Subject: Small robot vacuum for our entry range

Hello,

We sell low-priced household goods through supermarkets and web shops, and have them made under contract. We want a small round robot vacuum for people in flats with hard floors who have never owned one. It has one switch, no app and no set-up. We expect to sell 200,000 a year at about 20 euros, so it must leave the factory for no more than 7 euros, charging lead included.

It should pick up dust, hair and fine sand from dry tile, laminate and wood, and reach dirt at least 10 mm beyond its own body along skirting boards. It should also wipe the floor, with something washable that comes off by hand. When it meets a wall or a chair leg it has to get away without help. It should travel at 0.15 m/s or more.

It must pass between chair legs 300 mm apart and under furniture with 60 mm of room, counting everything that sticks out. Please stay under 650 g. The box will say 3 W and 90 minutes per charge. It must recharge within five hours from a 5 V USB supply, through the lead we already stock, which ends in a 3.5 x 1.35 mm barrel plug.

The owner must be able to empty it without tools and without turning it over. It should hold 150 ml of dust. With the dust container out, no adult finger may reach the fan. The owner must also be able to change the battery with an ordinary screwdriver. People will press the switch hard, so allow for a 50 N thumb.

Plan for two runs a week over two years.

Regards,
Product management, floor care

---

**What 7 euros leaves room for**

Ninety minutes at 3 W is 4.5 Wh. Two runs a week for two years is about 310 hours, which is within reach of cheap brushed motors, though not by much. The price rules out navigation and probably any obstacle sensor. The machine has to escape from obstacles by its mechanics alone.

**How wide, how high**

Brushes at the front corners must reach past the rim. A 300 mm gap would allow a 270 mm body with 15 mm of brush each side. But the pan, shell and lid of a 230 mm body weigh about 325 g by estimate. Scaled by (270/230)², they gain some 120 g and take a 580 g machine to about 700 g, over the limit. I choose 230 mm. Each brush has a radius of 49 mm and sits 82 mm from the centre, so the machine sweeps a circle of about 262 mm.

In height, the pan runs 5 mm above the floor, the bin stands from 14.5 to 49.2 mm, and the lid closes at 53 mm. The switch surround is the highest point, at 53.4 mm.

**Getting away from a wall without sensing it**

The usual layout has two driven wheels, each with a motor and gearbox, plus a bump switch and reversing electronics. It steers better, but the second motor, gearbox and switch are what this price cannot carry.

Instead, one motor turns an upright shaft at the front. A turret with two wheels swivels freely on that shaft, and a bevel pair inside it drives the wheel axle. While the tyres grip, the turret holds its heading and the wheels roll. When the body is blocked, the shaft's torque swings the turret until the wheels pull another way. No wire crosses the joint.

The bevel gears have 18 teeth on the shaft and 12 on the axle. At a drag D and a wheel radius of 10 mm, the shaft needs 1.5 x 10 x D. That torque also twists the turret, whose tyres are 24 mm apart, so one tyre carries D/2 + 15D/24 = 1.13D. With half of the 5.7 N weight on the turret and a friction of 0.7, one tyre grips 1.0 N. The turret therefore swings at about 0.9 N of drag. With equal gears it would take 1.1 N.

**One motor for wheels and brushes**

A stock 130-size motor at 6,000 rpm drives through 10:40, 12:44 and 16:48 teeth, or 44:1. The shaft turns at 136 rpm and the axle at 205 rpm, which on 20 mm wheels is 0.21 m/s.

The shaft has 24 mN m at rated load. Two brushes at 3 mN m and 186 rpm take 2 x 3 x 186/136 = 8 of that. Swinging the turret takes 15 x 0.9 = 13.5, against the 16 that remain.

The brushes are 68 mm from the gears that drive them. A chain of idler gears would need more bearings and would stall the motor when a brush jams. Round belts at 2.2:1 cross the gap and slip instead. Two meshing gears above the gearbox make the brushes turn in opposite senses.

The turret's shaft is 3 mm steel. A side force of 2 N at the floor, 26 mm below the lower bearing, gives 52 N mm, or 20 MPa.

**The air path and the bin**

A drawer at the back would spare us a lid. But a 138 mm bin cannot pass between the rear wheel arches, which are 114 mm apart, and the fan needs that space too. The bin therefore drops in from above. A push on the lid's front rocks it, and its rear edge rises 17 mm. The bin then lifts out by two ledges, with 18 mm of finger room beside each.

Air enters through a soft throat that narrows to 61 x 6 mm. At 1.25 l/s it rises at 3.5 m/s, which should carry dust, hair and fine sand, but not rice. It passes up through a felt filter, down a chimney in the bin and under a low hood to the fan. Four bars in the hood's port leave gaps of 8.2 mm at most.

The impeller is 58 mm across and runs at 9,000 rpm. Moving 1.25 l/s against 300 Pa is 0.38 W of air. The motor gives 0.001 N m x 942 rad/s = 0.94 W, so the fan must reach 40 % efficiency.

**Battery, switch and leads**

Three NiMH AA cells side by side need about 44 mm, and only 40 mm lies between the bin's pocket and the rim. One 18650 lithium cell of 1.5 Ah fits, behind a door with one screw, and unplugs there.

The board sits on the hood, under the button. A 50 N thumb goes through the switch, board and hood into the 1.6 mm fan cover. Spread over the hood's 217 mm of wall, that is 0.23 N per mm. On a 15 mm span the plate sags about 0.35 mm under that wall, with 0.8 mm over the blades. But the board's screw posts stand only 5 mm from the hood's side walls, which take more than their share; the sag there has to be worked out before release.

Battery, drive motor, fan and charging socket each plug into the board. The drive motor's leads drop below the belt and run in guides along the battery bay. The fan's leads lie in a sunk channel under the impeller.

**Materials and processes at 200,000 a year**

Thermoformed shells would be cheap to tool, but cannot carry the screw towers, sleeves and hooks that replace separate brackets. The housings are therefore injection moulded in ABS, with walls mostly of 1.2 to 2 mm and 1 degree of draft. The exhaust slots lie parallel to the charging port, so that one side core forms both. Windows in the pan let the mould's steel reach under its hooks.

An ABS gearbox would need metal bushes. Moulded in acetal, the case, cover and turret are their own bearings, which saves parts and money. Gears are acetal too. Shafts are cold headed from wire with their collars, and the gears fixed to them are pressed up to a collar, a shoulder or the floor of a blind bore, so assembly needs no gauges. Tyres, throat and scraper are TPE. Felt, foam, hook tape and cloth are die cut.

We buy the motors, cell, switch, connectors, belts, bristle tufts, plain pins, washer and screws.

**Building and servicing it**

The gearbox is closed as a unit and screwed over its well in the pan. The turret goes on from below. Rear wheels snap in. Throat, scraper and clamp follow, then fan, board, socket and battery. Pulleys and belts go on last, before the shell is lowered and fixed with six screws from below. Bin, lid, brushes and cloth finish it. The owner can change a brush with one screw from outside.

**Check against the email**

- 300 mm gap: met, 262 mm, and 278 mm once the brushes reach further out. 60 mm height: met, 53.4 mm. 650 g: met, 580 g.
- 3 W and 90 minutes: 0.8 A x 3.7 V = 2.96 W, and 1.5 Ah / 0.8 A = 1.9 h. A cell of 1.2 Ah would give 1.5 h, with no margin for ageing, and would soon miss 90 minutes; this one may lose a fifth. To be tested.
- 0.15 m/s: 0.21 m/s at 3.7 V and rated motor speed; with a nearly empty cell, to be tested.
- 10 mm beyond the body: met only at the front corners, with about 16 mm. Straight to the side it is missed: 69 + 49 - 115 leaves 3 mm, so the robot must run close along a skirting board to sweep its foot. The brushes must move out by 7 mm and their bristles grow by 2 mm, which gives 12 mm, enough to allow for bending and wear, and a swept circle of 278 mm; the lid's tabs beside their pulleys and the battery door's screw must make way. Where the tabs can go has to be worked out: they lie on the line that the lid rocks on, and further forward they would meet the drive motor's leads, while further back the lid would press on the bin.
- Escape from obstacles, and pick-up: to be tested.
- Wiping: the cloth peels off its hook tape by hand for washing. It trails by its own weight only, so how well it wipes is to be tested.
- 150 ml: not shown yet. By calculation 151 ml fit below the rim of the inlet spout, but only if the dust lies level. The bin encloses about 195 ml, but there is no flap, so dust above the rim can fall back. With its rim at 36 mm the spout would keep only 120 ml; at 40 mm it adds 4 mm over 78 cm², or 31 ml, but leaves the air 4.5 mm under the filter. How the dust lies and how the air flows there are to be tested; if the dust heaps up, the spout needs a flap.
- Emptying: the lid and bin come off upward without tools; the push that rocks the lid must not tip the robot, and is to be tested. Finger safety: met, gaps of 8.2 x 10 mm at most against the 12 mm of the standard test finger. Battery change: met, one screw, after the cloth is peeled off, as it overlaps the door's edge by 1.3 mm.
- Charging: the plug fits. 1.5 Ah at 0.36 A is 4.2 h plus the final taper; to be tested.
- 50 N thumb, and two years' life: to be tested.
- 7 euros: not costed; parts, assembly and the charging lead must be added up before release. The single drive motor, the absence of obstacle sensors and the moulded bearings serve it.

The robot cannot detect stairs, and may fall on someone below. Drop sensors at its rim must stop the drive motor; how many and how early has to be worked out, and they will add to the cost.

Two more weaknesses stay open. The brush hubs run 1.6 mm above the floor, so it will not cross thresholds; I must ask you whether it has to, and if so the hubs must rise, and for all but the lowest thresholds the pan too, which runs at 5 mm. The turret has no seals against hair, which the robot is there to collect; it needs them where the axle leaves it.

The model that follows has neither the drop sensors nor the brushes' longer reach nor the hair seals yet. All three hold up its release, the drop sensors first.

design.py (build123d, millimetres) builds the pieces and their assembly, and ends with product, the parts list, where each made piece names the folder of its shop programs. Its other words: bodies: what moves as one, the first standing still; joins: how the copies of a body hold; joints: a tree, each at 0 in the pose drawn; after: joints that move first; holds_by: the pair that keeps a setting, or hand, or load; flexible: thin and springy; couples: gears, screws, belts and cables; rolls: how it runs on the floor; cables: drawn only; order: each copy with the way it comes from, and how far; show: about six seconds of the product at work; comes_out: pulls right out; along: threaded on before the wire is fixed; in_place: wound, tied or threaded where it sits; limbs: a latch, tab or flap that bends as part of its piece; yearly: how many are made in a year; spec: the ratings, loads, sizes and flows of such a product; turn: leaves its place by turning; drives: what moves each axis. Part 1 of 3:

FILE: design.py
"""Round bump-and-go sweeping robot, 230 mm. +y is forward and +x the robot's right; housings keep their height above the floor."""

import math
from functools import cache

from build123d import *


# ---------------------------------------------------------------- moulding and fastening
DRAFT, CORE_DRAFT, SHUT_DRAFT = 1, 0.6, 3  # walls; posts and cores; steel that shuts on steel
WALL, THIN = 1.6, 1.2
LEAD = 0.3  # lead-in chamfer
PRESS, PLAY, GEAR_PLAY = 0.05, 0.2, 0.15  # on the diameter
BIG_SCREW, BIG_PILOT, BIG_CLEAR, BIG_BOSS = (2.6, 8), 2.1, 3.0, 5.6
SMALL_SCREW, SMALL_PILOT, SMALL_CLEAR, SMALL_BOSS = (2.2, 6.5), 1.8, 2.6, 4.6
SMALL_HEAD_ROOM = 4.8
PILOT_DEPTH = 7.5
BLIND = 1  # floor of a blind bore, which stops the shaft that is pressed in

# ---------------------------------------------------------------- shell, lid and button
BODY_R, TOP = 115, 53
SHELL_WALL, SKIRT_Z = 1.8, 11
RIM_Z, RIM_SLOPE, RIM_ROUND = 52.4, 8, 7
GROOVE_R, RECESS_R, GROOVE_Z = 101.6, 100.7, 51.4
DECK_Z = 49.5
DECK_UNDER = DECK_Z - SHELL_WALL
LID_R, LID_FLAT_R, LID_STEP, LID_EDGE_Z, LID_WALL = 99.7, 95.8, 0.7, 51.3, 2
LID_UNDER = TOP - LID_WALL
LID_RIB, LID_RIB_PITCH, LID_RING_R = 1, 40, 84
LID_PIVOT_Y, LID_TILT = 50, 6.5  # a push on its front rocks the lid over this line, and its rear edge rises 17
TABS = [(30, 10, 1.5), (150, 10, 1.5), (270, 4, 0.5)]  # angle, width and side play: two on the pivot line and a light one at the rear
TAB_CATCH_Z, TAB_CREST_Z, TAB_CATCH_R, BARB, TAB_FLEX = 38, 37, 100.05, 0.7, 5
KEEPER, KEEPER_GAP = (6.2, 3.8), 0.4  # rings under the deck that keep the brush spindles down
BUTTON_AT = (0, -57)
SURROUND, SURROUND_R, SURROUND_TOP = (27.5, 26.5), 2.8, 53.4
SURROUND_LIP_Z, SURROUND_FOOT_Z, SURROUND_EAR_X = 50.2, 41.2, 19  # its foot stands clear of the board's bulk capacitor
BUTTON, BUTTON_GAP, BUTTON_TOP, BUTTON_TRAVEL = (20.5, 19.2), 0.5, 52.8, 2
BUTTON_FLANGE_Z, BUTTON_GRIP = 48.4, 0.2
VENT_ANGLE, VENTS, VENT_PITCH, VENT_W, VENT_Z = -16.5, 7, 2.5, 3.4, (28, 41)  # angles round the body, from +x
PORT_ANGLE, PORT_Z, FLAP, FLAP_SEAT_R = -25, 19.5, (32, 13.5), 114.1
PORT_HOLE, PORT_OFFSET, FLAP_ANCHOR, FLAP_ANCHOR_D = 7.5, -11, 13, 2  # forward of the flap's middle
TOWER_R, TOWER_ANGLES, TOWER_Z, TOWER_D, TOWER_BORE = 103.5, (0, 64, 116, 180, 244, 296), 36, 9.4, 6.4
SHELL_RIB_ANGLES = (20, 45, 77, 103, 135, 160, 200, 225, 257, 283, 315)

# ---------------------------------------------------------------- base pan
UNDERSIDE, PAN_R, PAN_TOP, PAN_ROUND = 5, 112.5, 15, 5
FLOOR = UNDERSIDE + WALL
TURRET_AT, WELL_D, WELL_TOP, WELL_PILOT = (0, 57), 37, 23.2, 14
BRUSH_X, BRUSH_Y, BRUSH_WELL_D, BRUSH_WELL_Z = 69, 44, 36, 11
SLEEVE_D, SLEEVE_TOP = 10, 39.6
REAR_X, REAR_Y, REAR_D, REAR_W = 63, -66, 22, 7
ARCH, ARCH_TOP, REAR_PIN, PIN_NECK, PIN_FINGERS = (9.2, 25.2), 23.3, 18, 1.7, (1.9, 4.8)
BAY_AT, BAY, BAY_TOP, BAY_LEDGE = (-83, -14), (19.6, 70), 26.2, 2.2
CELL = (18.4, 68)  # 18650 cell with its protection board
LEAD_WAY, LEAD_WAY_TOP, LEAD_HOLE_Y, GUIDE_YS = (6.2, 66), 31.4, -42, (8, -30)
PAIR_SEAT, PAIR_Y = (8.6, 10.4), -8  # for the battery's in-line plug and socket
DOOR_SCREW_AT, DOOR_TAB_W, DOOR_TAB_L, DOOR_SWING = (-88, 26), 8, 4, 25
INLET_Y, INLET, THROAT_Z, THROAT_TOP = 11, (65, 10), 2.5, 17.5
NECK, NECK_Z = (61, 6), 13.5  # 1.25 l/s rise through it at 3.5 m/s
SCRAPER_Y, SCRAPER_L, SCRAPER_Z = 1, 66, 0.3
CLAMP, CLAMP_Y, CLAMP_SCREW_Y, CLAMP_PITCH, CLAMP_BOSS_Z = (75, 29), 6.5, -3, 26, 10.6
CLOTH, CLOTH_Y, CLOTH_T, CLOTH_ROUND = (145, 45), -29.5, 3, 3
STICKER, STICKER_X, STICKER_Y, STICKER_T = (65, 15), 37.5, -15, 1
CELL_PAD, CELL_PAD_T, PAD_ROUND = (12, 50), 2, 2
JACK_R, JACK, JACK_EAR, JACK_BORE = 105.6, (12, 7, 7), 6.5, 3.8  # takes the 3.5 x 1.35 barrel plug of a USB lead
JACK_POST_R, JACK_SEAT_Z = JACK_R - 2, PORT_Z - JACK[2] / 2

# ---------------------------------------------------------------- dust bin
BIN, BIN_Y, BIN_ROUND, BIN_Z, BIN_TOP = (138, 72), -3, 16, 14.5, 49.2
STEP_Y, SHELF_Z, BIN_WALL = -18, 29.9, 1.4
POCKET_GAP, POCKET_WALL = 0.4, 1.4
BIN_REAR, BIN_FRONT, BIN_PARTING_Z = BIN_Y - BIN[1] / 2, BIN_Y + BIN[1] / 2, 47
SCOOP, SCOOP_Z, FINGER_LEDGE = (178, 36), 35, (2, 24)  # a fingertip has 18 beside each ledge
SPOUT_Z, SPOUT_GROW = 40, 1.2
AIR_PORT, AIR_PORT_Y, AIR_PORT_ROUND = (44, 10), -30, 3
SEAL_W, SEAL_T, SEAL_Z = 3, 3, 27.9
FILTER_Z, FILTER_T, GRID_FRAME, GRID_BAR, GRID_PITCH = 44.5, 0.5, 3, 1.6, 22
FILTER_INSET, SHEET_INSET, GRID_TOP = BIN_WALL + 0.2, BIN_WALL - 0.1, FILTER_Z + FILTER_T + THIN
COLLAR_X, COLLAR_Y, COLLAR_ROUND, COLLAR_WALL = 23.3, -23.7, 4, 1  # the chimney's mouth, which stands through a notch in the filter
FILTER_FIN, FILTER_FIN_Y, BAFFLE = (20, 2.8), 8, (66, 8)
HINGE_X, HINGE_Y, HINGE_Z, HINGE_PIN, HINGE_W, HINGE_SLIT_Z = 40, BIN_REAR - 3.5, 49.6, 1.6, 3, 44
CATCH_Y, CATCH_W, CATCH_T, CATCH_Z, CATCH_REACH, CATCH_RAMP, CATCH_FLEX = BIN_FRONT + 2.2, 14, 1.4, 37.6, 0.9, 65, 5
CATCH_CREST_Z, THUMB_TAB, THUMB_TAB_Z = CATCH_Z - 0.6, (30, 5.5), 48.2

# ---------------------------------------------------------------- fan
FAN_AT = (0, -67)
FAN_MOTOR, FAN_MOTOR_Z, FAN_CUP_Z = (24.4, 12.3), 5.2, 11.2
FAN_BUMP_D, FAN_BUMP_Z = 32, 3.6
HOOK_W, HOOK_REACH, HOOK_Z, HOOK_TOP = 6.4, 0.7, 17.6, 19.2
IMPELLER_D, IMPELLER_Z, BLADES, BLADE_TOP, BLADE_ROOT_R = 58, 9, 14, 17.4, 20
DOME_Z, IMPELLER_HUB_Z = 20.2, 23.6
SPIRAL_R, SPIRAL_STEP, SPIRAL_WALL, SPIRAL_TOP = 40.5, 3, 1.4, 18.2
DUCT_W, INTAKE_D = 17.5, 42
DUCT_FRONT = FAN_AT[1] + SPIRAL_STEP / 2 + SPIRAL_R
DUCT_REAR = DUCT_FRONT - DUCT_W
COWL_X, COWL_TOP, COWL_MOUTH = 76, 42.5, (102.5, 109)
FAN_SCREWS = [(-34, -34), (-31, -98), (29, -96), (80, -18.5)]
FAN_COVER_TOP = SPIRAL_TOP + WALL
LEAD_SLOT, LEAD_CHANNEL, LEAD_CHANNEL_END = 4.2, 4, -48
LEAD_HOOKS, LEAD_HOOK_W, LEAD_GAP = [(-19, 1), (-25, -1), (-31, 1)], 3, 1.1  # x and side of each; a lead is pushed in through the gap
HOOD_W, HOOD_FRONT, HOOD_TOP = 51, -21.6, 27.7

# ---------------------------------------------------------------- wheel and brush drive
MODULE, PRESSURE_ANGLE, THINNING = 0.5, 20, 0.05
PINION_T, CROWN_T, CROWN_PINION_T, MIDDLE_T, MIDDLE_PINION_T, OUTPUT_T = 10, 40, 12, 44, 16, 48
TURRET_BEVEL_T, AXLE_BEVEL_T, BRUSH_GEAR_T = 18, 12, 26
BEVEL_MODULE, BEVEL_THINNING = 0.6, 0.1
SHIFT = 0.3
SHAFT_D, TURRET_SHAFT_D, AXLE_BARREL_D, AXLE_SEAT_D = 2, 3, 3.5, 2.4
TURRET_COLLAR, MIDDLE_COLLAR = (4.5, 0.9), (3.2, 0.7)  # the gears are pressed up to them
END_PLAY, THRUST_GAP, AXLE_FLOAT, NOSE_GAP = 0.4, 0.05, 0.15, 0.15  # of the turret; behind its bevel gear; of the axle, each way; of the turret's gear into the mesh
CASE_Z, SPLIT_Z, ROOF_Z, GEAR_ROOM_R, CROWN_ANGLE = 23.4, 30, 35, 13.3, 205
DRIVE_MOTOR, MOTOR_NOSE, MOTOR_TAIL, MOTOR_SHAFT_L = (20, 15, 25), (6, 1.6), (10, 2), 9.5  # 130 size
MOTOR_OFFSET, PINION_L, MOTOR_TAB = 18, 5.5, (23, 4, 9.5)
CROWN_FACE, CROWN_TOP = (9.7, 11), 34.5
OUTPUT_Z, MIDDLE_Z, MIDDLE_WHEEL_Z, CROWN_Z, GEAR_TOP = 25.6, 25.4, 29.2, 28.9, 34.8
OUTPUT_FACE, MIDDLE_FACE, BRUSH_GEAR_FACE = 3, 2.2, 2.5
OUTPUT_TOP, MIDDLE_TOP, DOME_UNDER, DOME_ROOM_D = 34.4, 34, 25.5, 7.6
CASE_SCREWS, CASE_MOUNTS = [(18.5, 72), (-17.5, 44.5), (-55, 81.5)], [(26.5, 56), (-21, 86), (-45, 49.5)]
EAR_D, EAR_T, SPIGOT_D = 7, 2.6, 4.2
BRUSH_GEAR_Z, BELT_Z, BELT_D, PULLEY_TOP = 37, 42, 1.5, 43.8
SMALL_PULLEY_D, BIG_PULLEY_D, PULLEY_Z = 10, 22, 40.2  # on the belt's centre line
IDLER_PIN_Z, IDLER_PIN_L, IDLER_HEAD, CROWN_PIN_Z, CROWN_PIN_L = 33, 10, (4, 0.8), 24.4, 12
WHEEL_D, WHEEL_W, TRACK, TYRE_T, TYRE_STRETCH, TYRE_BEAD, TREADS = 20, 6, 24, 3, 0.6, 0.4, 20
AXLE_Z, AXLE_L = WHEEL_D / 2, TRACK + WHEEL_W - 2 * BLIND
TURRET_BOX, TURRET_WALL, TURRET_PLATE_Z, TURRET_HUB_Z, TURRET_SCREW_Y = (17.2, 16.2), 1.4, 18.5, 15.8, 10
CAP_D, CAP_Z, CAP_SEAT_Z, WASHER = 35.6, 3.8, 7.8, (3.2, 7, 0.5)
TURRET_BEVEL_H, AXLE_BEVEL_H = (2.3, 4.45, 5.3), (3.4, 6.1, 6.9)  # from the apex: front, back of the teeth, back of the disc
TURRET_SHAFT_Z, TURRET_SHAFT_L, MIDDLE_SHAFT_Z = 12.8, 25.5, 23.8
SPINDLE_D, SPINDLE_END, SPINDLE_Z = 6.5, (5.4, 4.2), 5.6
HUB_D, HUB_Z, HUB_SEAT_Z, HUB_RIM_Z = 26, 1.6, 4, 8
TUFTS, TUFT_D, TUFT_HOLE, TUFT_Z, TUFT_DEPTH, TUFT_DIP, TUFT_BEND = 6, 2, 1.9, 3.6, 5, 9, 4
BRUSH_R, TUFT_SPREAD, BRUSH_ANGLE = 49, 16, 10

# ---------------------------------------------------------------- electrics
BOARD, BOARD_ROUND, BOARD_AT, BOARD_Z, BOARD_T = (72, 40), 2, (0, -65), 33, 1.6
BOARD_TOP = BOARD_Z + BOARD_T
BOARD_SCREWS, BOARD_RESTS = [(-19, -55), (19, -55)], [(-15, -82), (15, -82)]
SWITCH, PLUNGER_D, PLUNGER_L = (12, 12, 7), 4, 4.5
PLUG_PITCH, SOCKET_L, SOCKET_H, PLUG_OUT = 2, 7.6, 4.8, 2  # JST PH, side entry
BATTERY_PLUG_Y, DRIVE_PLUG_Y, FAN_PLUG_Y, CHARGE_PLUG_Y = -52, -64, -75, -56
WIRE_D = 1.3

FOOT = (Align.CENTER, Align.CENTER, Align.MIN)
CUT, CLIP = Mode.SUBTRACT, Mode.INTERSECT
CENTRE = [(0, 0)]


def tan(degrees):
    return math.tan(math.radians(degrees))


def polar(r, degrees, about=(0, 0)):
    return (about[0] + r * math.cos(math.radians(degrees)), about[1] + r * math.sin(math.radians(degrees)))


def centres(*teeth):
    return MODULE * sum(teeth) / 2


MIDDLE_AT = (-centres(BRUSH_GEAR_T), TURRET_AT[1] + math.sqrt(centres(MIDDLE_PINION_T, OUTPUT_T) ** 2 - centres(BRUSH_GEAR_T) ** 2))
IDLER_AT = (-MIDDLE_AT[0], MIDDLE_AT[1])
CROWN_AT = polar(centres(CROWN_PINION_T, MIDDLE_T), CROWN_ANGLE, MIDDLE_AT)
MOTOR_AT = (CROWN_AT[0] - MOTOR_OFFSET, CROWN_AT[1])  # the middle of its front face
MOTOR_BAY = (DRIVE_MOTOR[2] + MOTOR_TAIL[1] + 0.5, DRIVE_MOTOR[0] + 0.4)
MOTOR_BAY_AT = (MOTOR_AT[0] + 0.2 - MOTOR_BAY[0] / 2, MOTOR_AT[1])
MOTOR_WINDOW_AT = (MOTOR_AT[0] - MOTOR_TAB[0], MOTOR_AT[1])
CROWN_DISC_Z = SPLIT_Z + centres(PINION_T) + MODULE * (SHIFT + 1.3)
TURRET_COLLAR_Z = DOME_UNDER + WALL + END_PLAY
MIDDLE_SHAFT_L = PULLEY_TOP - BLIND - MIDDLE_SHAFT_Z
TURRET_ROOM_X = TURRET_BOX[0] / 2 - TURRET_WALL
TOWERS = [polar(TOWER_R, a) for a in TOWER_ANGLES]
BRUSHES = [(-BRUSH_X, BRUSH_Y), (BRUSH_X, BRUSH_Y)]
REAR_WHEELS = [(-REAR_X, REAR_Y), (REAR_X, REAR_Y)]
CLAMP_SCREWS = [(k * CLAMP_PITCH, CLAMP_SCREW_Y) for k in (-1, 0, 1)]
SURROUND_EARS = [(-SURROUND_EAR_X, 0), (SURROUND_EAR_X, 0)]
SURROUND_SCREWS = [(x, BUTTON_AT[1]) for x, _ in SURROUND_EARS]
TURRET_SCREWS = [(0, -TURRET_SCREW_Y), (0, TURRET_SCREW_Y)]
JACK_SCREWS = [polar(PORT_OFFSET + side * JACK_EAR, PORT_ANGLE + 90, polar(JACK_POST_R, PORT_ANGLE)) for side in (-1, 1)]
DOOR = (BAY[0] + 2 * BAY_LEDGE, BAY[1] + 2 * BAY_LEDGE)
DOOR_END_Y = BAY_AT[1] - DOOR[1] / 2
LEAD_SLOT_AT = (FAN_AT[0] + SPIRAL_STEP / 2 - SPIRAL_R - SPIRAL_WALL / 2, FAN_AT[1])
CLOTH_ROOT_Y = STICKER_Y - STICKER[1] / 2
CLOTH_TAIL = CLOTH_ROOT_Y - CLOTH_Y + CLOTH[1] / 2
CLOTH_DROOP = math.degrees(math.asin((UNDERSIDE - STICKER_T - CLOTH_T) / CLOTH_TAIL))
PLUNGER_TOP = BOARD_TOP + SWITCH[2] + PLUNGER_L


# ================================================================ sketches and features that many pieces use
def rounded(size, radius, at=(0, 0), grow=0):
    with BuildSketch() as sketch:
        with Locations(at):
            if radius:
                RectangleRounded(size[0] + 2 * grow, size[1] + 2 * grow, radius + grow)
            else:
                Rectangle(size[0] + 2 * grow, size[1] + 2 * grow)
    return sketch.sketch


def slot(size, at=(0, 0), grow=0):
    with BuildSketch() as sketch:
        with Locations(at):
            SlotOverall(size[0] + 2 * grow, size[1] + 2 * grow)
    return sketch.sketch


def strap(start, end, width):
    """A round-ended ear or rib between two points."""
    middle = ((start[0] + end[0]) / 2, (start[1] + end[1]) / 2)
    with BuildSketch() as sketch:
        SlotCenterPoint(middle, end, width)
    return sketch.sketch


def outline(points, plane=Plane.XY):
    """A closed outline; a third number rounds that corner."""
    with BuildSketch(plane) as sketch:
        with BuildLine():
            Polyline([p[:2] for p in points], close=True)
        make_face()
        for x, y, radius in (p for p in points if len(p) == 3):
            fillet(sketch.vertices().sort_by_distance((x, y, 0))[0], radius)
    return sketch.sketch


def spun(profile, places=CENTRE, mode=Mode.ADD):
    """An (r, z) profile revolved about an upright axis at each place."""
    for x, y in places:
        body = revolve(Pos(x, y) * outline(profile, Plane.XZ), Axis((x, y, 0), (0, 0, 1)), mode=mode)
    return body


def pad(sketch, z0, z1, draft=DRAFT, mode=Mode.ADD):
    """A sketch at height z0, extruded up or down to z1 and narrowing by the draft."""
    rising = extrude(Pos(Z=z0) * sketch, abs(z1 - z0), dir=(0, 0, 1), taper=draft, mode=mode if z1 > z0 else Mode.PRIVATE)
    return rising if z1 > z0 else mirror(rising, Plane.XY.offset(z0), mode=mode)


def post(places, d, z0, z1, draft=CORE_DRAFT, mode=Mode.ADD):
    """Round bosses or cored holes, d across at z0 and narrowing toward z1."""
    height = abs(z1 - z0)
    radii = (d / 2, d / 2 - height * tan(draft))[:: 1 if z1 > z0 else -1]
    with Locations([(x, y, min(z0, z1)) for x, y in places]):
        Cone(*radii, height, align=FOOT, mode=mode) if draft else Cylinder(d / 2, height, align=FOOT, mode=mode)


def bore(places, d, z0, z1, through=False, lead=LEAD):
    """Straight holes with a lead-in at z0, and at z1 too if they go through."""
    r, step = d / 2, math.copysign(lead, z1 - z0)
    far = [(r, z1 - step), (r + lead, z1)] if through else [(r, z1)]
    spun([(0, z0), (r + lead, z0), (r, z0 + step), *far, (0, z1)], places, CUT)


def pilot(places, d, z0, z1):
    """Cored holes for thread-forming screws, which enter at z0."""
    r, step, taper = d / 2, math.copysign(LEAD, z1 - z0), abs(z1 - z0) * tan(CORE_DRAFT)
    spun([(0, z0), (r + LEAD, z0), (r, z0 + step), (r - taper, z1), (0, z1)], places, CUT)


def hood(size, at, z0, z1, radius, axis):
    """A drafted box whose two top edges along the axis are rounded."""
    with BuildPart() as box:
        pad(rounded(size, 0, at), z0, z1)
        fillet(box.edges().group_by(Axis.Z)[-1].filter_by(axis), radius)
    return box.part


def clip_slot(pin, neck, mouth, depth):
    """Section of a slot that a pin at the origin snaps into; the mouth lies toward -y."""
    waist = -math.sqrt(pin**2 - neck**2) / 2
    with BuildSketch() as sketch:
        with BuildLine():
            Polyline((-neck / 2, waist), (-mouth / 2, -depth), (mouth / 2, -depth), (neck / 2, waist))
            ThreePointArc((neck / 2, waist), (0, pin / 2), (-neck / 2, waist))
        make_face()
    return sketch.sketch


# ================================================================ shell, lid and button
def bin_form(grow, floor, shelf, top):
    """The stepped shape of the bin; grown or shrunk, it is also its room and its pocket."""
    with BuildPart() as form:
        pad(rounded(BIN, BIN_ROUND, (0, BIN_Y), grow + (top - BIN_TOP) * tan(DRAFT)), top, floor)
        y, far = STEP_Y - grow, BIN_Y - BIN[1]
        step = [(y, shelf), (y + shelf * tan(DRAFT), 0), (far, 0), (far, shelf)]
        extrude(outline(step, Plane.YZ), BIN[0], both=True, mode=CUT)
    return form.part


def shell_section(inset):
    """The side wall and the rim, from the skirt up to the groove."""
    r, z = BODY_R - inset, RIM_Z - inset
    corner_z = z - (r - GROOVE_R) * tan(RIM_SLOPE)
    return [(r, SKIRT_Z), (r - (corner_z - SKIRT_Z) * tan(DRAFT), corner_z, RIM_ROUND - inset), (GROOVE_R, z)]


def tab_wedge(angle, width):
    """The width of a lid tab, which narrows downward."""
    return Rot(Z=angle) * pad(rounded((20, width), 0, (LID_R, 0)), DECK_Z, TAB_CREST_Z - 3, SHUT_DRAFT, Mode.PRIVATE)


def tab_ring(profile, wall=None):
    """The three pieces of a revolved ring that lie at the lid's tabs; with a wall, they have the width of the tabs' sockets."""
    ring = spun(profile, mode=Mode.PRIVATE)
    return [ring & tab_wedge(angle, width if wall is None else width + 2 * (play + wall)) for angle, width, play in TABS]


def deck_dip(r, z):
    """The wedge of a disc at height z that falls away ahead of the lid's pivot line."""
    low = z - (BODY_R - LID_PIVOT_Y) * tan(LID_TILT)
    with BuildPart() as dip:
        extrude(outline([(LID_PIVOT_Y, z), (BODY_R, low), (BODY_R, z)], Plane.YZ), BODY_R, both=True)
        post(CENTRE, 2 * r, z, low, DRAFT, CLIP)
    return dip.part


def wall_plane(angle, r, z):
    """A plane at that place on the wall, which faces outward along the charging port; its +x points forward."""
    return Plane((*polar(r, angle), z), x_dir=(*polar(1, PORT_ANGLE + 90), 0), z_dir=(*polar(1, PORT_ANGLE), 0))


@cache
def make_upper_shell():
    pocket_outer, shelf = POCKET_GAP + POCKET_WALL, SHELF_Z - 0.3
    with BuildPart() as shell:
        # skirt, rim, groove and the deck under the lid
        outer, inner = shell_section(0), shell_section(SHELL_WALL)
        behind = RECESS_R + POCKET_WALL
        groove = [(RECESS_R, GROOVE_Z), (RECESS_R, DECK_Z), (0, DECK_Z), (0, DECK_UNDER), (behind, DECK_UNDER), (behind, inner[2][1] - 0.1)]
        spun([(*outer[0], 0.7), *outer[1:], *groove, inner[1], inner[0]])
        # the deck falls away under the lid's front
        add(deck_dip(behind, DECK_UNDER))
        add(deck_dip(RECESS_R, DECK_Z), mode=CUT)
        # ribs inside the skirt
        wall_r = BODY_R - SHELL_WALL
        rib = spun([(wall_r - 1.5, PAN_TOP + 0.3), (wall_r + 0.4, PAN_TOP + 0.3), (wall_r, 46), (wall_r - 4, 50.4)], mode=Mode.PRIVATE)
        rib &= pad(rounded((12, 1.5), 0, (wall_r, 0)), TOP - 2, PAN_TOP, 0.5, Mode.PRIVATE)
        add([Rot(Z=angle) * rib for angle in SHELL_RIB_ANGLES])
        # pocket for the bin with two finger scoops and niches for its catch and hinges, open to the inlet and to the fan
        niches = [(SCOOP, 12, (0, BIN_Y), SCOOP_Z), ((THUMB_TAB[0] + 2, 13), 3, (0, BIN_FRONT), CATCH_CREST_Z - 3)]
        niches += [((11, 13), 2, (side * HINGE_X, BIN_REAR), HINGE_SLIT_Z - WALL - 0.6) for side in (-1, 1)]
        add(bin_form(pocket_outer, BIN_Z - POCKET_WALL, shelf - POCKET_WALL, DECK_Z))
        for size, radius, at, floor in niches:
            pad(rounded(size, radius, at, POCKET_WALL), DECK_Z, floor - POCKET_WALL, SHUT_DRAFT)
        add(bin_form(POCKET_GAP, BIN_Z, shelf, DECK_Z), mode=CUT)
        for size, radius, at, floor in niches:
            pad(rounded(size, radius, at), DECK_Z, floor, SHUT_DRAFT, CUT)
        pad(rounded(CLAMP, 7, (0, CLAMP_Y), 1.5), BIN_Z, SKIRT_Z, 0, CUT)
        pad(rounded(AIR_PORT, AIR_PORT_ROUND, (0, AIR_PORT_Y), SEAL_W + 0.4), shelf, shelf - WALL, 0, CUT)
        # sockets for the lid's tabs; they widen upward, so that a barb runs free once it has passed the catch
        r0, r1, top = LID_R - 3.2, TAB_CATCH_R, DECK_Z - 1.2
        add(tab_ring([(r0 - 1.6, top), (r0 - 1.3, TAB_CATCH_Z), (r1 + 1.3, TAB_CATCH_Z), (r1 + 1.9, top)], POCKET_WALL))
        add(tab_ring([(r0 - 0.15, DECK_Z), (r0, TAB_CATCH_Z), (r1, TAB_CATCH_Z), (r1 + 0.5, DECK_Z)], 0), mode=CUT)
        # keepers over the brush spindles, which take the push of the brush screws
        post(BRUSHES, KEEPER[0], DECK_UNDER, PULLEY_TOP + KEEPER_GAP)
        post(BRUSHES, KEEPER[1], PULLEY_TOP + KEEPER_GAP, DECK_UNDER, mode=CUT)
        # button opening and screw bosses
        pad(rounded(SURROUND, SURROUND_R, BUTTON_AT, 0.3), DECK_Z, DECK_UNDER, 0, CUT)
        post(SURROUND_SCREWS, SMALL_BOSS, DECK_UNDER, SURROUND_FOOT_Z + WALL)
        pilot(SURROUND_SCREWS, SMALL_PILOT, SURROUND_FOOT_Z + WALL, DECK_UNDER + 0.5)
        post(TOWERS, BIG_BOSS, GROOVE_Z - 0.2, TOWER_Z)
        pilot(TOWERS, BIG_PILOT, TOWER_Z, GROOVE_Z - 1)
        # exhaust slots; they lie parallel to the charging port, so that one side core forms both
        with BuildSketch(*[wall_plane(VENT_ANGLE + (k - (VENTS - 1) / 2) * VENT_PITCH, BODY_R + 0.8, sum(VENT_Z) / 2) for k in range(VENTS)]):
            RectangleRounded(VENT_W, VENT_Z[1] - VENT_Z[0], 1)
        extrude(amount=-4.5, taper=2, mode=CUT)
        # seat of the port flap with room for a nail at its free end, and holes for the charging plug and the flap's anchor
        port = wall_plane(PORT_ANGLE, BODY_R + 1, PORT_Z)
        seat = extrude(port * rounded((FLAP[0] + 2, FLAP[1] + 0.5), 1.2, (-0.75, 0)), -5, mode=Mode.PRIVATE)
        add(seat - Cylinder(FLAP_SEAT_R, TOP, align=FOOT, mode=Mode.PRIVATE), mode=CUT)
        with BuildSketch(port):
            with Locations((PORT_OFFSET, 0)):
                Circle(PORT_HOLE / 2)
            with Locations((FLAP_ANCHOR, 0)):
                Circle(FLAP_ANCHOR_D / 2)
        extrude(amount=-5, mode=CUT)
    return shell.part


@cache
def make_lid():
    rib_z = BIN_TOP + THIN
    with BuildPart() as lid:
        skirt = LID_R - WALL
        spun([(0, TOP), (LID_FLAT_R, TOP), (LID_FLAT_R + 0.5, TOP - LID_STEP), (LID_R, LID_EDGE_Z), (LID_R, DECK_Z), (skirt, DECK_Z), (skirt, DECK_Z + 0.6), (LID_FLAT_R - 0.8, LID_UNDER), (0, LID_UNDER)])
        # a grid of ribs that holds the bin down, inside a ring that meets the deck when the lid is leant on
        with BuildSketch(Plane.XY.offset(rib_z)):
            with GridLocations(LID_RIB_PITCH, 1, 4, 1):
                Rectangle(LID_RIB, 2 * LID_R)
            with GridLocations(1, LID_RIB_PITCH, 1, 5):
                Rectangle(2 * LID_R, LID_RIB)
            Circle(LID_RING_R, mode=CLIP)
        extrude(amount=LID_UNDER - rib_z)
        r0, r1 = LID_RING_R - LID_RIB / 2, LID_RING_R + LID_RIB / 2
        spun([(r0, LID_UNDER), (r0, DECK_Z + PLAY), (r1, DECK_Z + PLAY), (r1, LID_UNDER)])
        # the rib that the lid rocks on
        chord = 2 * math.sqrt((LID_R - 4) ** 2 - LID_PIVOT_Y**2)
        pad(rounded((chord, LID_RIB), 0, (0, LID_PIVOT_Y - LID_RIB / 2)), DECK_Z, LID_UNDER, 0)
        # snap tabs, with a lead-in below the barb and a ramp above it
        face, crest, tip = LID_R + 0.15, TAB_CATCH_R + BARB, TAB_CREST_Z - 2.2
        barb = [(face, TAB_CATCH_Z + 0.2), (crest, TAB_CREST_Z + 0.1), (crest, TAB_CREST_Z - 0.2), (LID_R - 0.2, tip)]
        add(tab_ring([(LID_R, DECK_Z), *barb, (LID_R - 1, tip), (LID_R - THIN, DECK_Z)]))
        # the button's opening, with a rounded edge
        pad(rounded(SURROUND, SURROUND_R, BUTTON_AT, 0.25), TOP, DECK_Z, 0, CUT)
        fillet(lid.faces().sort_by(Axis.Z)[-1].inner_wires()[0].edges(), 0.4)
    return lid.part


@cache
def make_button_surround():
    spread = (SURROUND_TOP - SURROUND_FOOT_Z) * tan(DRAFT)
    with BuildPart() as surround:
        pad(rounded(SURROUND, SURROUND_R, grow=spread), SURROUND_FOOT_Z, SURROUND_TOP)
        fillet(surround.edges().group_by(Axis.Z)[-1], 1.4)
        pad(rounded(BUTTON, 1, grow=BUTTON_GAP), SURROUND_TOP, SURROUND_FOOT_Z, 0, CUT)
        chamfer(surround.faces().sort_by(Axis.Z)[-1].inner_wires()[0].edges(), 1.1)
        # two ears and the room for the button's flange
        pad(strap(*SURROUND_EARS, EAR_D), SURROUND_FOOT_Z, SURROUND_FOOT_Z + WALL, 0)
        pad(rounded(SURROUND, SURROUND_R, grow=spread - WALL), SURROUND_FOOT_Z, SURROUND_LIP_Z, mode=CUT)
        post(SURROUND_EARS, SMALL_CLEAR, SURROUND_FOOT_Z, SURROUND_FOOT_Z + WALL, 0, CUT)
    return surround.part


@cache
def make_button():
    flange_z, mouth_z, under = BUTTON_FLANGE_Z, PLUNGER_TOP - 2, BUTTON_TOP - THIN
    with BuildPart() as button:
        pad(rounded(BUTTON, 1, grow=0.05), flange_z, BUTTON_TOP)
        fillet(button.edges().group_by(Axis.Z)[-1], 0.4)
        # a flange that keeps it in the surround, a pin that pushes the switch's plunger, and four jaws that grip it
        pad(rounded(BUTTON, 1, grow=1.4), flange_z, flange_z + THIN, 0)
        pad(rounded((BUTTON[0] - 2 * THIN, BUTTON[1] - 2 * THIN), 0.6), flange_z, under, mode=CUT)
        post(CENTRE, 1.9, under, PLUNGER_TOP)
        r = (PLUNGER_D - BUTTON_GRIP) / 2
        side = [(r - 0.05, under), (r, mouth_z + 0.6), (r + 0.2, mouth_z), (r + 1.12, mouth_z), (r + 1.2, under)]
        jaw = extrude(outline(side, Plane.XZ), 2, both=True, mode=Mode.PRIVATE) & pad(rounded((12, 2.4), 0), under, mouth_z, CORE_DRAFT, Mode.PRIVATE)
        with PolarLocations(0, 4):
            add(jaw)
    return button.part


def wall_curve(r):
    """The robot's wall at radius r, in the port flap's frame."""
    return Pos(Z=-FLAP_SEAT_R) * Cylinder(r, 2 * TOP, rotation=(90, 0, 0), mode=Mode.PRIVATE)


@cache
def make_port_flap():
    """The middle of its seat is the origin, and +z points out of the robot."""
    with BuildPart() as flap:
        pad(rounded(FLAP, 1), -2, 2, 0)
        add(wall_curve(BODY_R), mode=CLIP)
        add(wall_curve(FLAP_SEAT_R), mode=CUT)
        # a hollow stopper for the socket, and a barbed anchor that snaps through the wall
        r, end = JACK_BORE / 2 + PLAY, JACK_R + JACK[0] / 2 - FLAP_SEAT_R - 2.5
        spun([(r + 0.1, -0.1), (r, end + 3), (r, end + 0.5), (r - 0.5, end), (0.9, end), (0.8, -0.1)], [(PORT_OFFSET, 0)])
        r = (FLAP_ANCHOR_D + PLAY) / 2
        spun([(0, -0.4), (r, -0.4), (r, -2.1), (r + 0.4, -2.2), (r + 0.4, -2.5), (r - 0.5, -4), (0, -4)], [(FLAP_ANCHOR, 0)])
    return flap.part


# ================================================================ base pan and what it holds
def spiral(grow, reach):
    """The fan's four-centre spiral, with its duct out to x = reach."""
    half, (x0, y0) = SPIRAL_STEP / 2, FAN_AT
    poles = [(x0 + half, y0 + half), (x0 - half, y0 + half), (x0 - half, y0 - half), (x0 + half, y0 - half)]
    radii = [SPIRAL_R + grow - k * SPIRAL_STEP for k in range(4)]
    front, rear = DUCT_FRONT + grow, DUCT_REAR - grow
    last = math.degrees(math.asin((rear - poles[3][1]) / radii[3]))
    tongue = polar(radii[3], last, poles[3])
    with BuildSketch() as sketch:
        with BuildLine():
            for k, sweep in enumerate((90, 90, 90, last)):
                CenterArc(poles[k], radii[k], 90 * (k + 1), sweep)
            Polyline(tongue, (reach, rear), (reach, front), (poles[0][0], front))
        make_face()
        fillet(sketch.vertices().sort_by_distance((*tongue, 0))[0], 0.8)
    return sketch.sketch


def spiral_wall():
    with BuildPart() as wall:
        pad(spiral(SPIRAL_WALL + 0.2, BODY_R), FLOOR, SPIRAL_TOP, CORE_DRAFT)
        pad(spiral(0, BODY_R + 2), SPIRAL_TOP, FLOOR, CORE_DRAFT, CUT)
        spun([(0, FLOOR), (PAN_R - 3.5, FLOOR), (PAN_R - 0.8, 10), (PAN_R - 0.8, SPIRAL_TOP - 3.4), (PAN_R - 1.2, SPIRAL_TOP), (0, SPIRAL_TOP)], mode=CLIP)
        pad(rounded((6, LEAD_SLOT + 0.4), 0, LEAD_SLOT_AT), SPIRAL_TOP, FLOOR, mode=CUT)
    return wall.part


def door_outline(grow):
    with BuildSketch() as sketch:
        add(rounded(DOOR, 4.5, BAY_AT, grow))
        add(strap((DOOR_SCREW_AT[0], DOOR_SCREW_AT[1] - 8), DOOR_SCREW_AT, 8 + 2 * grow))
    return sketch.sketch


def motor_hooks(profile):
    """A (y, z) profile at the two hooks beside the fan motor; each narrows upward, as the steel does that forms its barb."""
    wedge = pad(rounded((HOOK_W, 7), 0, (0, FAN_MOTOR[0] / 2 + 0.3)), FAN_BUMP_Z, HOOK_TOP, SHUT_DRAFT, Mode.PRIVATE)
    hook = wedge & extrude(outline(profile, Plane.YZ), HOOK_W, both=True, mode=Mode.PRIVATE)
    return [Pos(*FAN_AT) * Rot(Z=angle) * hook for angle in (0, 180)]


def lead_windows():
    """The windows through which the steel reaches the undersides of the hooks over the fan motor's leads."""
    size = (LEAD_HOOK_W + 0.4, LEAD_CHANNEL - LEAD_GAP + 0.4)
    return [pad(rounded(size, 0, (x, FAN_AT[1] + side * LEAD_GAP / 2)), FAN_BUMP_Z, FLOOR, SHUT_DRAFT, Mode.PRIVATE) for x, side in LEAD_HOOKS]


def pin_slots(at):
    """The way of a rear wheel's pin: through the arch's walls with no undercut, and through the neck of the fingers."""
    seat = Plane((*at, REAR_D / 2), x_dir=(0, 1, 0), z_dir=(1, 0, 0))
    slots = []
    for neck, length in ((SHAFT_D, ARCH[0] + 2 * WALL + 0.8), (PIN_NECK, REAR_PIN + 0.6)):
        way = extrude(seat * clip_slot(SHAFT_D, neck, 2.8, REAR_D / 2 - UNDERSIDE), REAR_PIN, both=True, mode=Mode.PRIVATE)
        slots.append(way & pad(rounded((length, 6), 0, at), UNDERSIDE, REAR_D / 2 + SHAFT_D, SHUT_DRAFT, Mode.PRIVATE))
    return slots


@cache
def make_base_pan():
    ledge_top, door_boss_z = FLOOR + WALL, FLOOR + 2.2
    with BuildPart() as pan:
        foot_r = PAN_R - (PAN_TOP - UNDERSIDE) * tan(DRAFT)
        spun([(0, UNDERSIDE), (foot_r, UNDERSIDE, PAN_ROUND), (PAN_R, PAN_TOP - 0.5), (PAN_R - 0.5, PAN_TOP), (PAN_R - WALL, PAN_TOP), (foot_r - WALL, FLOOR, PAN_ROUND - WALL), (0, FLOOR)])
        # towers for the shell's screws, each tied to the rim
        for angle in TOWER_ANGLES:
            pad(strap(polar(TOWER_R, angle), polar(PAN_R - 1.3, angle), THIN), FLOOR + 2, PAN_TOP - 1, CORE_DRAFT)
            pad(strap(polar(TOWER_R, angle), polar(PAN_R - 2.9, angle), THIN), FLOOR, FLOOR + 2, 0)
        post(TOWERS, TOWER_D, FLOOR, TOWER_Z + 1.2)
        post(TOWERS, TOWER_BORE, UNDERSIDE, TOWER_Z - WALL, mode=CUT)
        bore(TOWERS, BIG_BOSS + 0.2, TOWER_Z + 1.2, TOWER_Z)
        post(TOWERS, BIG_CLEAR, TOWER_Z - WALL, TOWER_Z, 0, CUT)
        # turret well and the posts of the gearbox
        post([TURRET_AT], WELL_D + 2 * WALL, FLOOR, WELL_TOP)
        post([TURRET_AT], WELL_D, UNDERSIDE, WELL_TOP - WALL, mode=CUT)
        bore([TURRET_AT], WELL_PILOT + PLAY, WELL_TOP, WELL_TOP - WALL)
        post(CASE_MOUNTS, BIG_BOSS + 0.2, FLOOR, SPLIT_Z - EAR_T)
        pilot(CASE_MOUNTS, BIG_PILOT, SPLIT_Z - EAR_T, SPLIT_Z - EAR_T - PILOT_DEPTH)
        post(CASE_MOUNTS, 3.2, UNDERSIDE, SPLIT_Z - EAR_T - PILOT_DEPTH - THIN, mode=CUT)
        # brush wells, and the sleeves that the spindles run in
        post(BRUSHES, BRUSH_WELL_D + 2 * WALL, FLOOR, BRUSH_WELL_Z + WALL)
        post(BRUSHES, SLEEVE_D, BRUSH_WELL_Z + WALL, SLEEVE_TOP)
        post(BRUSHES, BRUSH_WELL_D, UNDERSIDE, BRUSH_WELL_Z, mode=CUT)
        post(BRUSHES, SPINDLE_D + 0.25, SLEEVE_TOP, BRUSH_WELL_Z, mode=CUT)
        # wheel arches; a pin bears in saddles in their walls, between two stops, and two pairs of free fingers snap under it
        for at in REAR_WHEELS:
            add(hood((ARCH[0] + 2 * WALL, ARCH[1] + 2 * WALL), at, FLOOR, ARCH_TOP + WALL, REAR_D / 2 + 2.4, Axis.X))
            for way in (-1, 1):
                pad(rounded(PIN_FINGERS, 0, (at[0] + way * (REAR_PIN - PIN_FINGERS[0]) / 2, at[1])), FLOOR, REAR_D / 2)
                post([(at[0] + way * (REAR_PIN / 2 + PLAY + 1.1), at[1])], 2, FLOOR, REAR_D / 2 + 1)
            add(hood(ARCH, at, UNDERSIDE, ARCH_TOP, REAR_D / 2 + 0.8, Axis.X), mode=CUT)
            add(pin_slots(at), mode=CUT)
        # battery bay, with the door's rebate, screw boss and tab window, and two guides for the drive motor's leads
        pad(door_outline(WALL), FLOOR, ledge_top, 0)
        add(hood((BAY[0] + 2 * WALL, BAY[1] + 2 * WALL), BAY_AT, FLOOR, BAY_TOP + WALL, 6.6, Axis.Y))
        post([(BAY_AT[0] - BAY[0] / 2 - THIN, y) for y in GUIDE_YS], 2.8, ledge_top, LEAD_WAY_TOP)
        post([DOOR_SCREW_AT], SMALL_BOSS + 0.4, ledge_top, door_boss_z + 6.5)
        post([DOOR_SCREW_AT], 9.6, ledge_top, door_boss_z + WALL)
        pad(door_outline(0), UNDERSIDE, FLOOR, 0, CUT)
        post([DOOR_SCREW_AT], 7.2, FLOOR, door_boss_z, 0, CUT)
        pilot([DOOR_SCREW_AT], SMALL_PILOT, door_boss_z, door_boss_z + 5.5)
        add(hood(BAY, BAY_AT, FLOOR, BAY_TOP, 5, Axis.Y), mode=CUT)
        pad(rounded((DOOR_TAB_W + 1, DOOR_TAB_L), 0, (BAY_AT[0], DOOR_END_Y - DOOR_TAB_L / 2)), UNDERSIDE, ledge_top, 0, CUT)
        # over the cell: a way for its leads, a seat for their plug and socket, and a hole to the board
        ways = [(LEAD_WAY, BAY_AT), (PAIR_SEAT, (BAY_AT[0], PAIR_Y))]
        for size, at in ways:
            pad(rounded(size, 0.4, at, WALL), BAY_TOP + 0.3, LEAD_WAY_TOP + WALL)
        for size, at in ways:
            pad(rounded(size, 0.4, at), BAY_TOP - 0.3, LEAD_WAY_TOP, mode=CUT)
        pad(rounded((LEAD_WAY[0] - 0.4, 9), 0.6, (BAY_AT[0], LEAD_HOLE_Y)), LEAD_WAY_TOP, LEAD_WAY_TOP + WALL, 0, CUT)
        # inlet, scraper slot and the bosses of their clamp
        pad(slot(INLET, (0, INLET_Y), THIN + 0.2), UNDERSIDE, FLOOR, 0, CUT)
        pad(rounded((SCRAPER_L + 0.6, 1.7), 0, (0, SCRAPER_Y)), UNDERSIDE, FLOOR, 0, CUT)
        post(CLAMP_SCREWS, SMALL_BOSS, FLOOR, CLAMP_BOSS_Z)
        pilot(CLAMP_SCREWS, SMALL_PILOT, CLAMP_BOSS_Z, UNDERSIDE)
        # the fan motor's cup with a slot for its leads, and two hooks that snap over the motor
        post([FAN_AT], FAN_BUMP_D, UNDERSIDE, FAN_BUMP_Z, 45)
        pad(strap(FAN_AT, (LEAD_CHANNEL_END + 2, FAN_AT[1]), LEAD_CHANNEL + 4.6), UNDERSIDE, FAN_BUMP_Z, 45)
        post([FAN_AT], FAN_MOTOR[0] + 3, FLOOR, FAN_CUP_Z)
        bore([FAN_AT], FAN_MOTOR[0] - PRESS, FAN_CUP_Z, FAN_MOTOR_Z)
        pad(rounded((6, 5), 0, (FAN_AT[0] - FAN_MOTOR[0] / 2, FAN_AT[1])), FAN_CUP_Z, FLOOR, mode=CUT)
        r = FAN_MOTOR[0] / 2
        pad(rounded((HOOK_W + 2.4, 2 * r + 6), 0, FAN_AT), FAN_CUP_Z, FLOOR, mode=CUT)
        barb = [(r + 0.1, HOOK_Z), (r - HOOK_REACH, HOOK_Z), (r - HOOK_REACH, HOOK_Z + 0.3), (r + 0.3, HOOK_TOP)]
        add(motor_hooks([(r + 0.25, FLOOR), *barb, (r + 1.1, HOOK_TOP), (r + 1.5, FLOOR)]))
        add(motor_hooks([(0, FAN_BUMP_Z), (r + 0.3, FAN_BUMP_Z), (r + 0.25, FLOOR), (0, FLOOR)]), mode=CUT)
        # those leads lie in a sunk channel, 2.5 below the impeller, under three hooks from alternate sides
        pad(strap((1 - r, FAN_AT[1]), (LEAD_CHANNEL_END + 2, FAN_AT[1]), LEAD_CHANNEL), FLOOR, FAN_MOTOR_Z, 0, CUT)
        add(lead_windows(), mode=CUT)
        for x, side in LEAD_HOOKS:
            pad(rounded((LEAD_HOOK_W, LEAD_CHANNEL - LEAD_GAP + 2), 0, (x, FAN_AT[1] + side * (LEAD_GAP / 2 + 1))), FLOOR, FLOOR + 1, 0)
        # the spiral, and the cover's posts
        add(spiral_wall())
        post(FAN_SCREWS, BIG_BOSS, FLOOR, SPIRAL_TOP)
        pilot(FAN_SCREWS, BIG_PILOT, SPIRAL_TOP, FLOOR + 1)
        # posts of the charging socket; the forward one is tied to the duct
        pad(strap(JACK_SCREWS[1], (JACK_SCREWS[1][0], DUCT_REAR - 1.7), 2.8), FLOOR, JACK_SEAT_Z, CORE_DRAFT)
        post(JACK_SCREWS, SMALL_BOSS + 0.2, FLOOR, JACK_SEAT_Z)
        pilot(JACK_SCREWS, SMALL_PILOT, JACK_SEAT_Z, FLOOR + 1)
    return pan.part


@cache
def make_battery_door():
    tab_end = DOOR_END_Y - DOOR_TAB_L + PLAY
    with BuildPart() as door:
        pad(door_outline(-PLAY), UNDERSIDE, FLOOR, 0)
        # a tab that hooks over the pan's floor
        tab = [(DOOR_END_Y + 1, UNDERSIDE), (DOOR_END_Y + 1, FLOOR), (tab_end + 2.2, FLOOR), (tab_end + 1.2, FLOOR + THIN), (tab_end - WALL, FLOOR + THIN), (tab_end - WALL, FLOOR), (tab_end, FLOOR), (tab_end + 1.2, UNDERSIDE)]
        extrude(outline(tab, Plane.YZ.offset(BAY_AT[0])), DOOR_TAB_W / 2, both=True)
        # two ribs beside the cell, which stiffen the door against the pad
        for side in (-1, 1):
            pad(rounded((THIN, BAY[1] - 6), 0.5, (BAY_AT[0] + side * 8, BAY_AT[1])), FLOOR, FLOOR + 4.5)
        # a sunk seat for the screw
        post([DOOR_SCREW_AT], 6.8, FLOOR, FLOOR + 2.2, 0)
        post([DOOR_SCREW_AT], SMALL_HEAD_ROOM, UNDERSIDE, FLOOR + 0.6, 0, CUT)
        post([DOOR_SCREW_AT], SMALL_CLEAR, FLOOR, FLOOR + 2.2, 0, CUT)
    return door.part


@cache
def make_battery_pad():
    with BuildPart() as foam:
        pad(rounded(CELL_PAD, PAD_ROUND), 0, CELL_PAD_T, 0)
    return foam.part

@cache
def make_inlet_throat():
    """Soft TPE; it narrows to speed the air up, and its top plugs into the bin's spout as a lip seal."""
    levels = [(INLET, THROAT_Z), (INLET, FLOOR + THIN), (NECK, NECK_Z), (NECK, THROAT_TOP)]
    with BuildPart() as throat:
        loft([Pos(Z=z) * slot(size, grow=THIN + grow) for (size, z), grow in zip(levels, (0.05, 0.1, 0.1, 0.05))], ruled=True)
        pad(slot(INLET, grow=THIN + 2), FLOOR, FLOOR + THIN, 0)
        loft([Pos(Z=z) * slot(size, grow=grow) for (size, z), grow in zip(levels, (0.05, 0, 0, -0.05))], ruled=True, mode=CUT)
    return throat.part


@cache
def make_scraper():
    row = CLAMP_SCREW_Y - SCRAPER_Y
    with BuildPart() as scraper:
        pad(rounded((SCRAPER_L, 1.3), 0), FLOOR, SCRAPER_Z, 2)
        pad(rounded((SCRAPER_L + 2, 9.2), 1, (0, row + 0.6)), FLOOR, FLOOR + THIN, 0)
        post([(x, row) for x, _ in CLAMP_SCREWS], SMALL_BOSS + PLAY, FLOOR, FLOOR + THIN, 0, CUT)
    return scraper.part


@cache
def make_clamp_frame():
    under = FLOOR + THIN - 0.15  # pinches the two flanges, which are of a 40 Shore A grade
    with BuildPart() as frame:
        pad(rounded(CLAMP, 7, (0, CLAMP_Y)), under, under + WALL, 0)
        post(CLAMP_SCREWS, SMALL_BOSS + 3, under, CLAMP_BOSS_Z + 1.5)
        pad(slot(INLET, (0, INLET_Y), THIN + 0.3), under, under + WALL, 0, CUT)
        bore(CLAMP_SCREWS, SMALL_BOSS + PLAY, under, CLAMP_BOSS_Z)
        post(CLAMP_SCREWS, SMALL_CLEAR, CLAMP_BOSS_Z, CLAMP_BOSS_Z + 1.5, 0, CUT)
    return frame.part


@cache
def make_mop_cloth():
    with BuildPart() as cloth:
        pad(rounded(CLOTH, CLOTH_ROUND), 0, CLOTH_T, 0)
    return cloth.part


@cache
def make_cloth_sticker():
    """Self-adhesive hook tape. It holds the cloth's leading edge clear of the floor, so that the wheels keep their load."""
    with BuildPart() as sticker:
        pad(rounded(STICKER, PAD_ROUND), 0, STICKER_T, 0)
    return sticker.part


# ================================================================ dust bin
def filter_outline(inset=0):
    return rounded(BIN, BIN_ROUND, (0, BIN_Y), -FILTER_INSET - inset)


def air_port(grow=0):
    return rounded(AIR_PORT, AIR_PORT_ROUND, (0, AIR_PORT_Y), grow)


def collar_outline(grow=0, back=BIN_REAR - 1):
    """The chimney's mouth, from the bin's rear wall forward."""
    x, y, r = COLLAR_X + grow, COLLAR_Y + grow, COLLAR_ROUND + grow
    return outline([(-x, back), (x, back), (x, y, r), (-x, y, r)])


def hinge_lugs(y0, y1, z):
    """The part between y0 and y1 of both hinge lugs, from the bin's parting line down to z."""
    places = [(side * HINGE_X, (y0 + y1) / 2) for side in (-1, 1)]
    return [pad(rounded((HINGE_W, y1 - y0), 0, at), BIN_PARTING_Z, z, SHUT_DRAFT, Mode.PRIVATE) for at in places]


@cache
def make_dust_bin():
    side = BIN[0] / 2
    with BuildPart() as bin_:
        add(bin_form(0, BIN_Z, SHELF_Z, BIN_TOP))
        add(bin_form(-BIN_WALL, BIN_Z + BIN_WALL, SHELF_Z + BIN_WALL, BIN_TOP), mode=CUT)
        # the tall inlet spout keeps the dust from falling back; it has a lead-in for the throat
        pad(slot(NECK, (0, INLET_Y), SPOUT_GROW + BIN_WALL - 0.1), BIN_Z + BIN_WALL, SPOUT_Z, SHUT_DRAFT)
        pad(slot(NECK, (0, INLET_Y), SPOUT_GROW), BIN_Z, SPOUT_Z, SHUT_DRAFT, CUT)
        pad(slot(NECK, (0, INLET_Y), SPOUT_GROW + 1), BIN_Z, BIN_Z + 1.5, 40, CUT)
        # the clean air goes down a chimney on the rear wall; the filter lies on its shoulder and round its collar, and so fits one way only
        pad(collar_outline(1, BIN_REAR + 0.8), SHELF_Z + BIN_WALL, FILTER_Z, CORE_DRAFT)
        pad(collar_outline(0, BIN_REAR + 0.8), FILTER_Z, GRID_TOP, 0)
        pad(collar_outline(-COLLAR_WALL, BIN_REAR + BIN_WALL + (BIN_TOP - GRID_TOP) * tan(DRAFT)), GRID_TOP, SHELF_Z + BIN_WALL, mode=CUT)
        pad(air_port(), SHELF_Z, SHELF_Z + BIN_WALL, 0, CUT)
        # ribs that carry the filter
        for x in (-2 * GRID_PITCH, 0, 2 * GRID_PITCH):
            pad(rounded((2, 3.2), 0, (x, BIN_FRONT - 2.6)), BIN_Z + BIN_WALL, FILTER_Z, CORE_DRAFT)
        for way in (-1, 1):
            pad(rounded((3.2, 2), 0, (way * (side - 2.6), BIN_Y)), BIN_Z + BIN_WALL, FILTER_Z, CORE_DRAFT)
        # a ledge at each end, for a fingertip to hook under
        for way in (-1, 1):
            pad(rounded((FINGER_LEDGE[0] + 1, FINGER_LEDGE[1]), 0.8, (way * (side + (FINGER_LEDGE[0] - 1) / 2), BIN_Y)), BIN_PARTING_Z, BIN_PARTING_Z + BIN_WALL, 0)
        # two ribs that the cover's catch hooks under
        for way in (-1, 1):
            pad(rounded((BIN_WALL, 3), 0, (way * CATCH_W / 4, CATCH_Y - 1.5)), BIN_PARTING_Z, CATCH_Z, CORE_DRAFT)
        # two hinge clips, slit so that they spring
        add(hinge_lugs(HINGE_Y - 2, BIN_REAR + 0.8, HINGE_SLIT_Z - WALL))
        lug = [(BIN_REAR + 0.6, BIN_PARTING_Z), (BIN_REAR + 0.6, 48.4), (HINGE_Y + 2, 48.4), (HINGE_Y + 1.8, HINGE_Z + 1.1), (HINGE_Y - 1.8, HINGE_Z + 1.1), (HINGE_Y - 2, BIN_PARTING_Z)]
        for x in (-HINGE_X, HINGE_X):
            extrude(outline(lug, Plane.YZ.offset(x)), HINGE_W / 2, both=True)
            seat = Plane((x, HINGE_Y, HINGE_Z), x_dir=(0, 1, 0), z_dir=(-1, 0, 0))
            extrude(seat * clip_slot(HINGE_PIN + PLAY, HINGE_PIN - 0.25, HINGE_PIN, 1.1), HINGE_W, both=True, mode=CUT)
            pad(rounded((2 * HINGE_W, THIN), 0, (x, HINGE_Y)), HINGE_Z, HINGE_SLIT_Z, CORE_DRAFT, CUT)
    return bin_.part


def cover_catch(profile):
    """A (y, z) profile at the cover's catch; it narrows downward, as the steel does that forms its barb."""
    wedge = pad(rounded((CATCH_W, 7), 0, (0, BIN_FRONT + 3.7)), BIN_TOP + THIN, CATCH_Z - 3, SHUT_DRAFT, Mode.PRIVATE)
    return wedge & extrude(outline(profile, Plane.YZ), CATCH_W, both=True, mode=Mode.PRIVATE)


@cache
def make_bin_cover():
    top = BIN_TOP + THIN
    with BuildPart() as cover:
        pad(rounded(BIN, BIN_ROUND, (0, BIN_Y)), BIN_TOP, top, 0)
        # thumb tab, thickened beyond the bin's rim
        half, edge = THUMB_TAB[0] / 2, BIN_FRONT + THUMB_TAB[1]
        for back, z in ((BIN_FRONT - 1, BIN_TOP), (BIN_FRONT + 0.6, THUMB_TAB_Z)):
            pad(outline([(-half, back), (half, back), (half, edge, 3), (-half, edge, 3)]), z, top, 0)
        # the catch hangs from the thumb tab, beside a window over its barb
        face, crest, tip = CATCH_Y + 0.35, CATCH_Y - CATCH_REACH, CATCH_CREST_Z - 2.4
        ramp_top = CATCH_CREST_Z + 0.1 + (CATCH_REACH + PLAY) / tan(CATCH_RAMP)
        barb = [(CATCH_Y + PLAY, ramp_top), (crest, CATCH_CREST_Z + 0.1), (crest, CATCH_CREST_Z - 0.2), (face, tip)]
        add(cover_catch([(face, THUMB_TAB_Z), *barb, (face + 0.85, tip), (face + CATCH_T, THUMB_TAB_Z)]))
        add(cover_catch([(BIN_FRONT, top), (BIN_FRONT, THUMB_TAB_Z), (face, THUMB_TAB_Z), (face + 0.05, top)]), mode=CUT)
        # a lip that closes the rim and holds the filter's edge down, and four pegs that hold it on the chimney's shoulder
        pad(filter_outline(), BIN_TOP, GRID_TOP, SHUT_DRAFT)
        pad(filter_outline(THIN), GRID_TOP, BIN_TOP, 0, CUT)
        pegs = [(way * x, y) for way in (-1, 1) for x, y in ((COLLAR_X + 1.7, COLLAR_Y - COLLAR_ROUND), (COLLAR_X / 2.5, COLLAR_Y + 1.7))]
        post(pegs, 2, BIN_TOP, GRID_TOP)
        # two ribs that stiffen the plate behind the catch
        for way in (-1, 1):
            rib = [(BIN_FRONT - 2.2, BIN_TOP), (BIN_FRONT - 2.2, GRID_TOP + 0.3), (BIN_FRONT - 12, GRID_TOP + 0.3), (BIN_FRONT - 30, BIN_TOP)]
            extrude(outline(rib, Plane.YZ.offset(way * (CATCH_W / 2 + 2))), 0.5, both=True)
        # hinge pins, each between two arms
        for x in (-HINGE_X, HINGE_X):
            for way in (-1, 1):
                pad(rounded((2, 5.6), 0, (x + way * (HINGE_W / 2 + 1.15), HINGE_Y + 1.6)), BIN_TOP, top, 0)
            with Locations((x, HINGE_Y, HINGE_Z)):
                Cylinder(HINGE_PIN / 2, HINGE_W + 2, rotation=(0, 90, 0))
    return cover.part


@cache
def make_filter_grid():
    with BuildPart() as grid:
        with BuildSketch(Plane.XY.offset(FILTER_Z + FILTER_T)):
            with Locations((0, BIN_Y + 1)):
                with GridLocations(GRID_PITCH, 1, 5, 1):
                    Rectangle(GRID_BAR, BIN[1])
            with Locations((0, COLLAR_Y + PLAY + GRID_FRAME - GRID_BAR / 2), (0, BIN_Y - 2), (0, INLET_Y)):
                Rectangle(BIN[0], GRID_BAR)
            add(rounded(BAFFLE, 2, (0, INLET_Y)))  # no air passes over the spout, so no dust cakes there to drop into it
            add(rounded((2 * (COLLAR_X + PLAY + GRID_FRAME), 20), 0, (0, COLLAR_Y + PLAY + GRID_FRAME - 10)))
            add(filter_outline(), mode=CLIP)
            add(filter_outline() - filter_outline(GRID_FRAME))
            add(collar_outline(PLAY), mode=CUT)
        extrude(amount=THIN)
        # a fin to lift it by
        pad(rounded((THIN, FILTER_FIN[0]), 0.5, (0, FILTER_FIN_Y)), GRID_TOP, GRID_TOP + FILTER_FIN[1], 0)
    return grid.part


@cache
def make_filter_sheet():
    """It is cut a little larger than its grid, so that its edge wipes the bin's wall and the chimney's collar."""
    with BuildPart() as sheet:
        pad(filter_outline(SHEET_INSET - FILTER_INSET), 0, FILTER_T, 0)
        pad(collar_outline(SHEET_INSET - BIN_WALL), 0, FILTER_T, 0, CUT)
    return sheet.part


# ================================================================ fan
def blade_outline():
    """One backward-curved blade of a clockwise fan."""
    tip = IMPELLER_D / 2 - 0.3
    with BuildSketch() as sketch:
        with BuildLine():
            path = ThreePointArc(polar(BLADE_ROOT_R, 0), polar(24.5, 11.5), polar(tip - 0.6, 19), mode=Mode.PRIVATE)
        SlotArc(path, THIN)
    return sketch.sketch
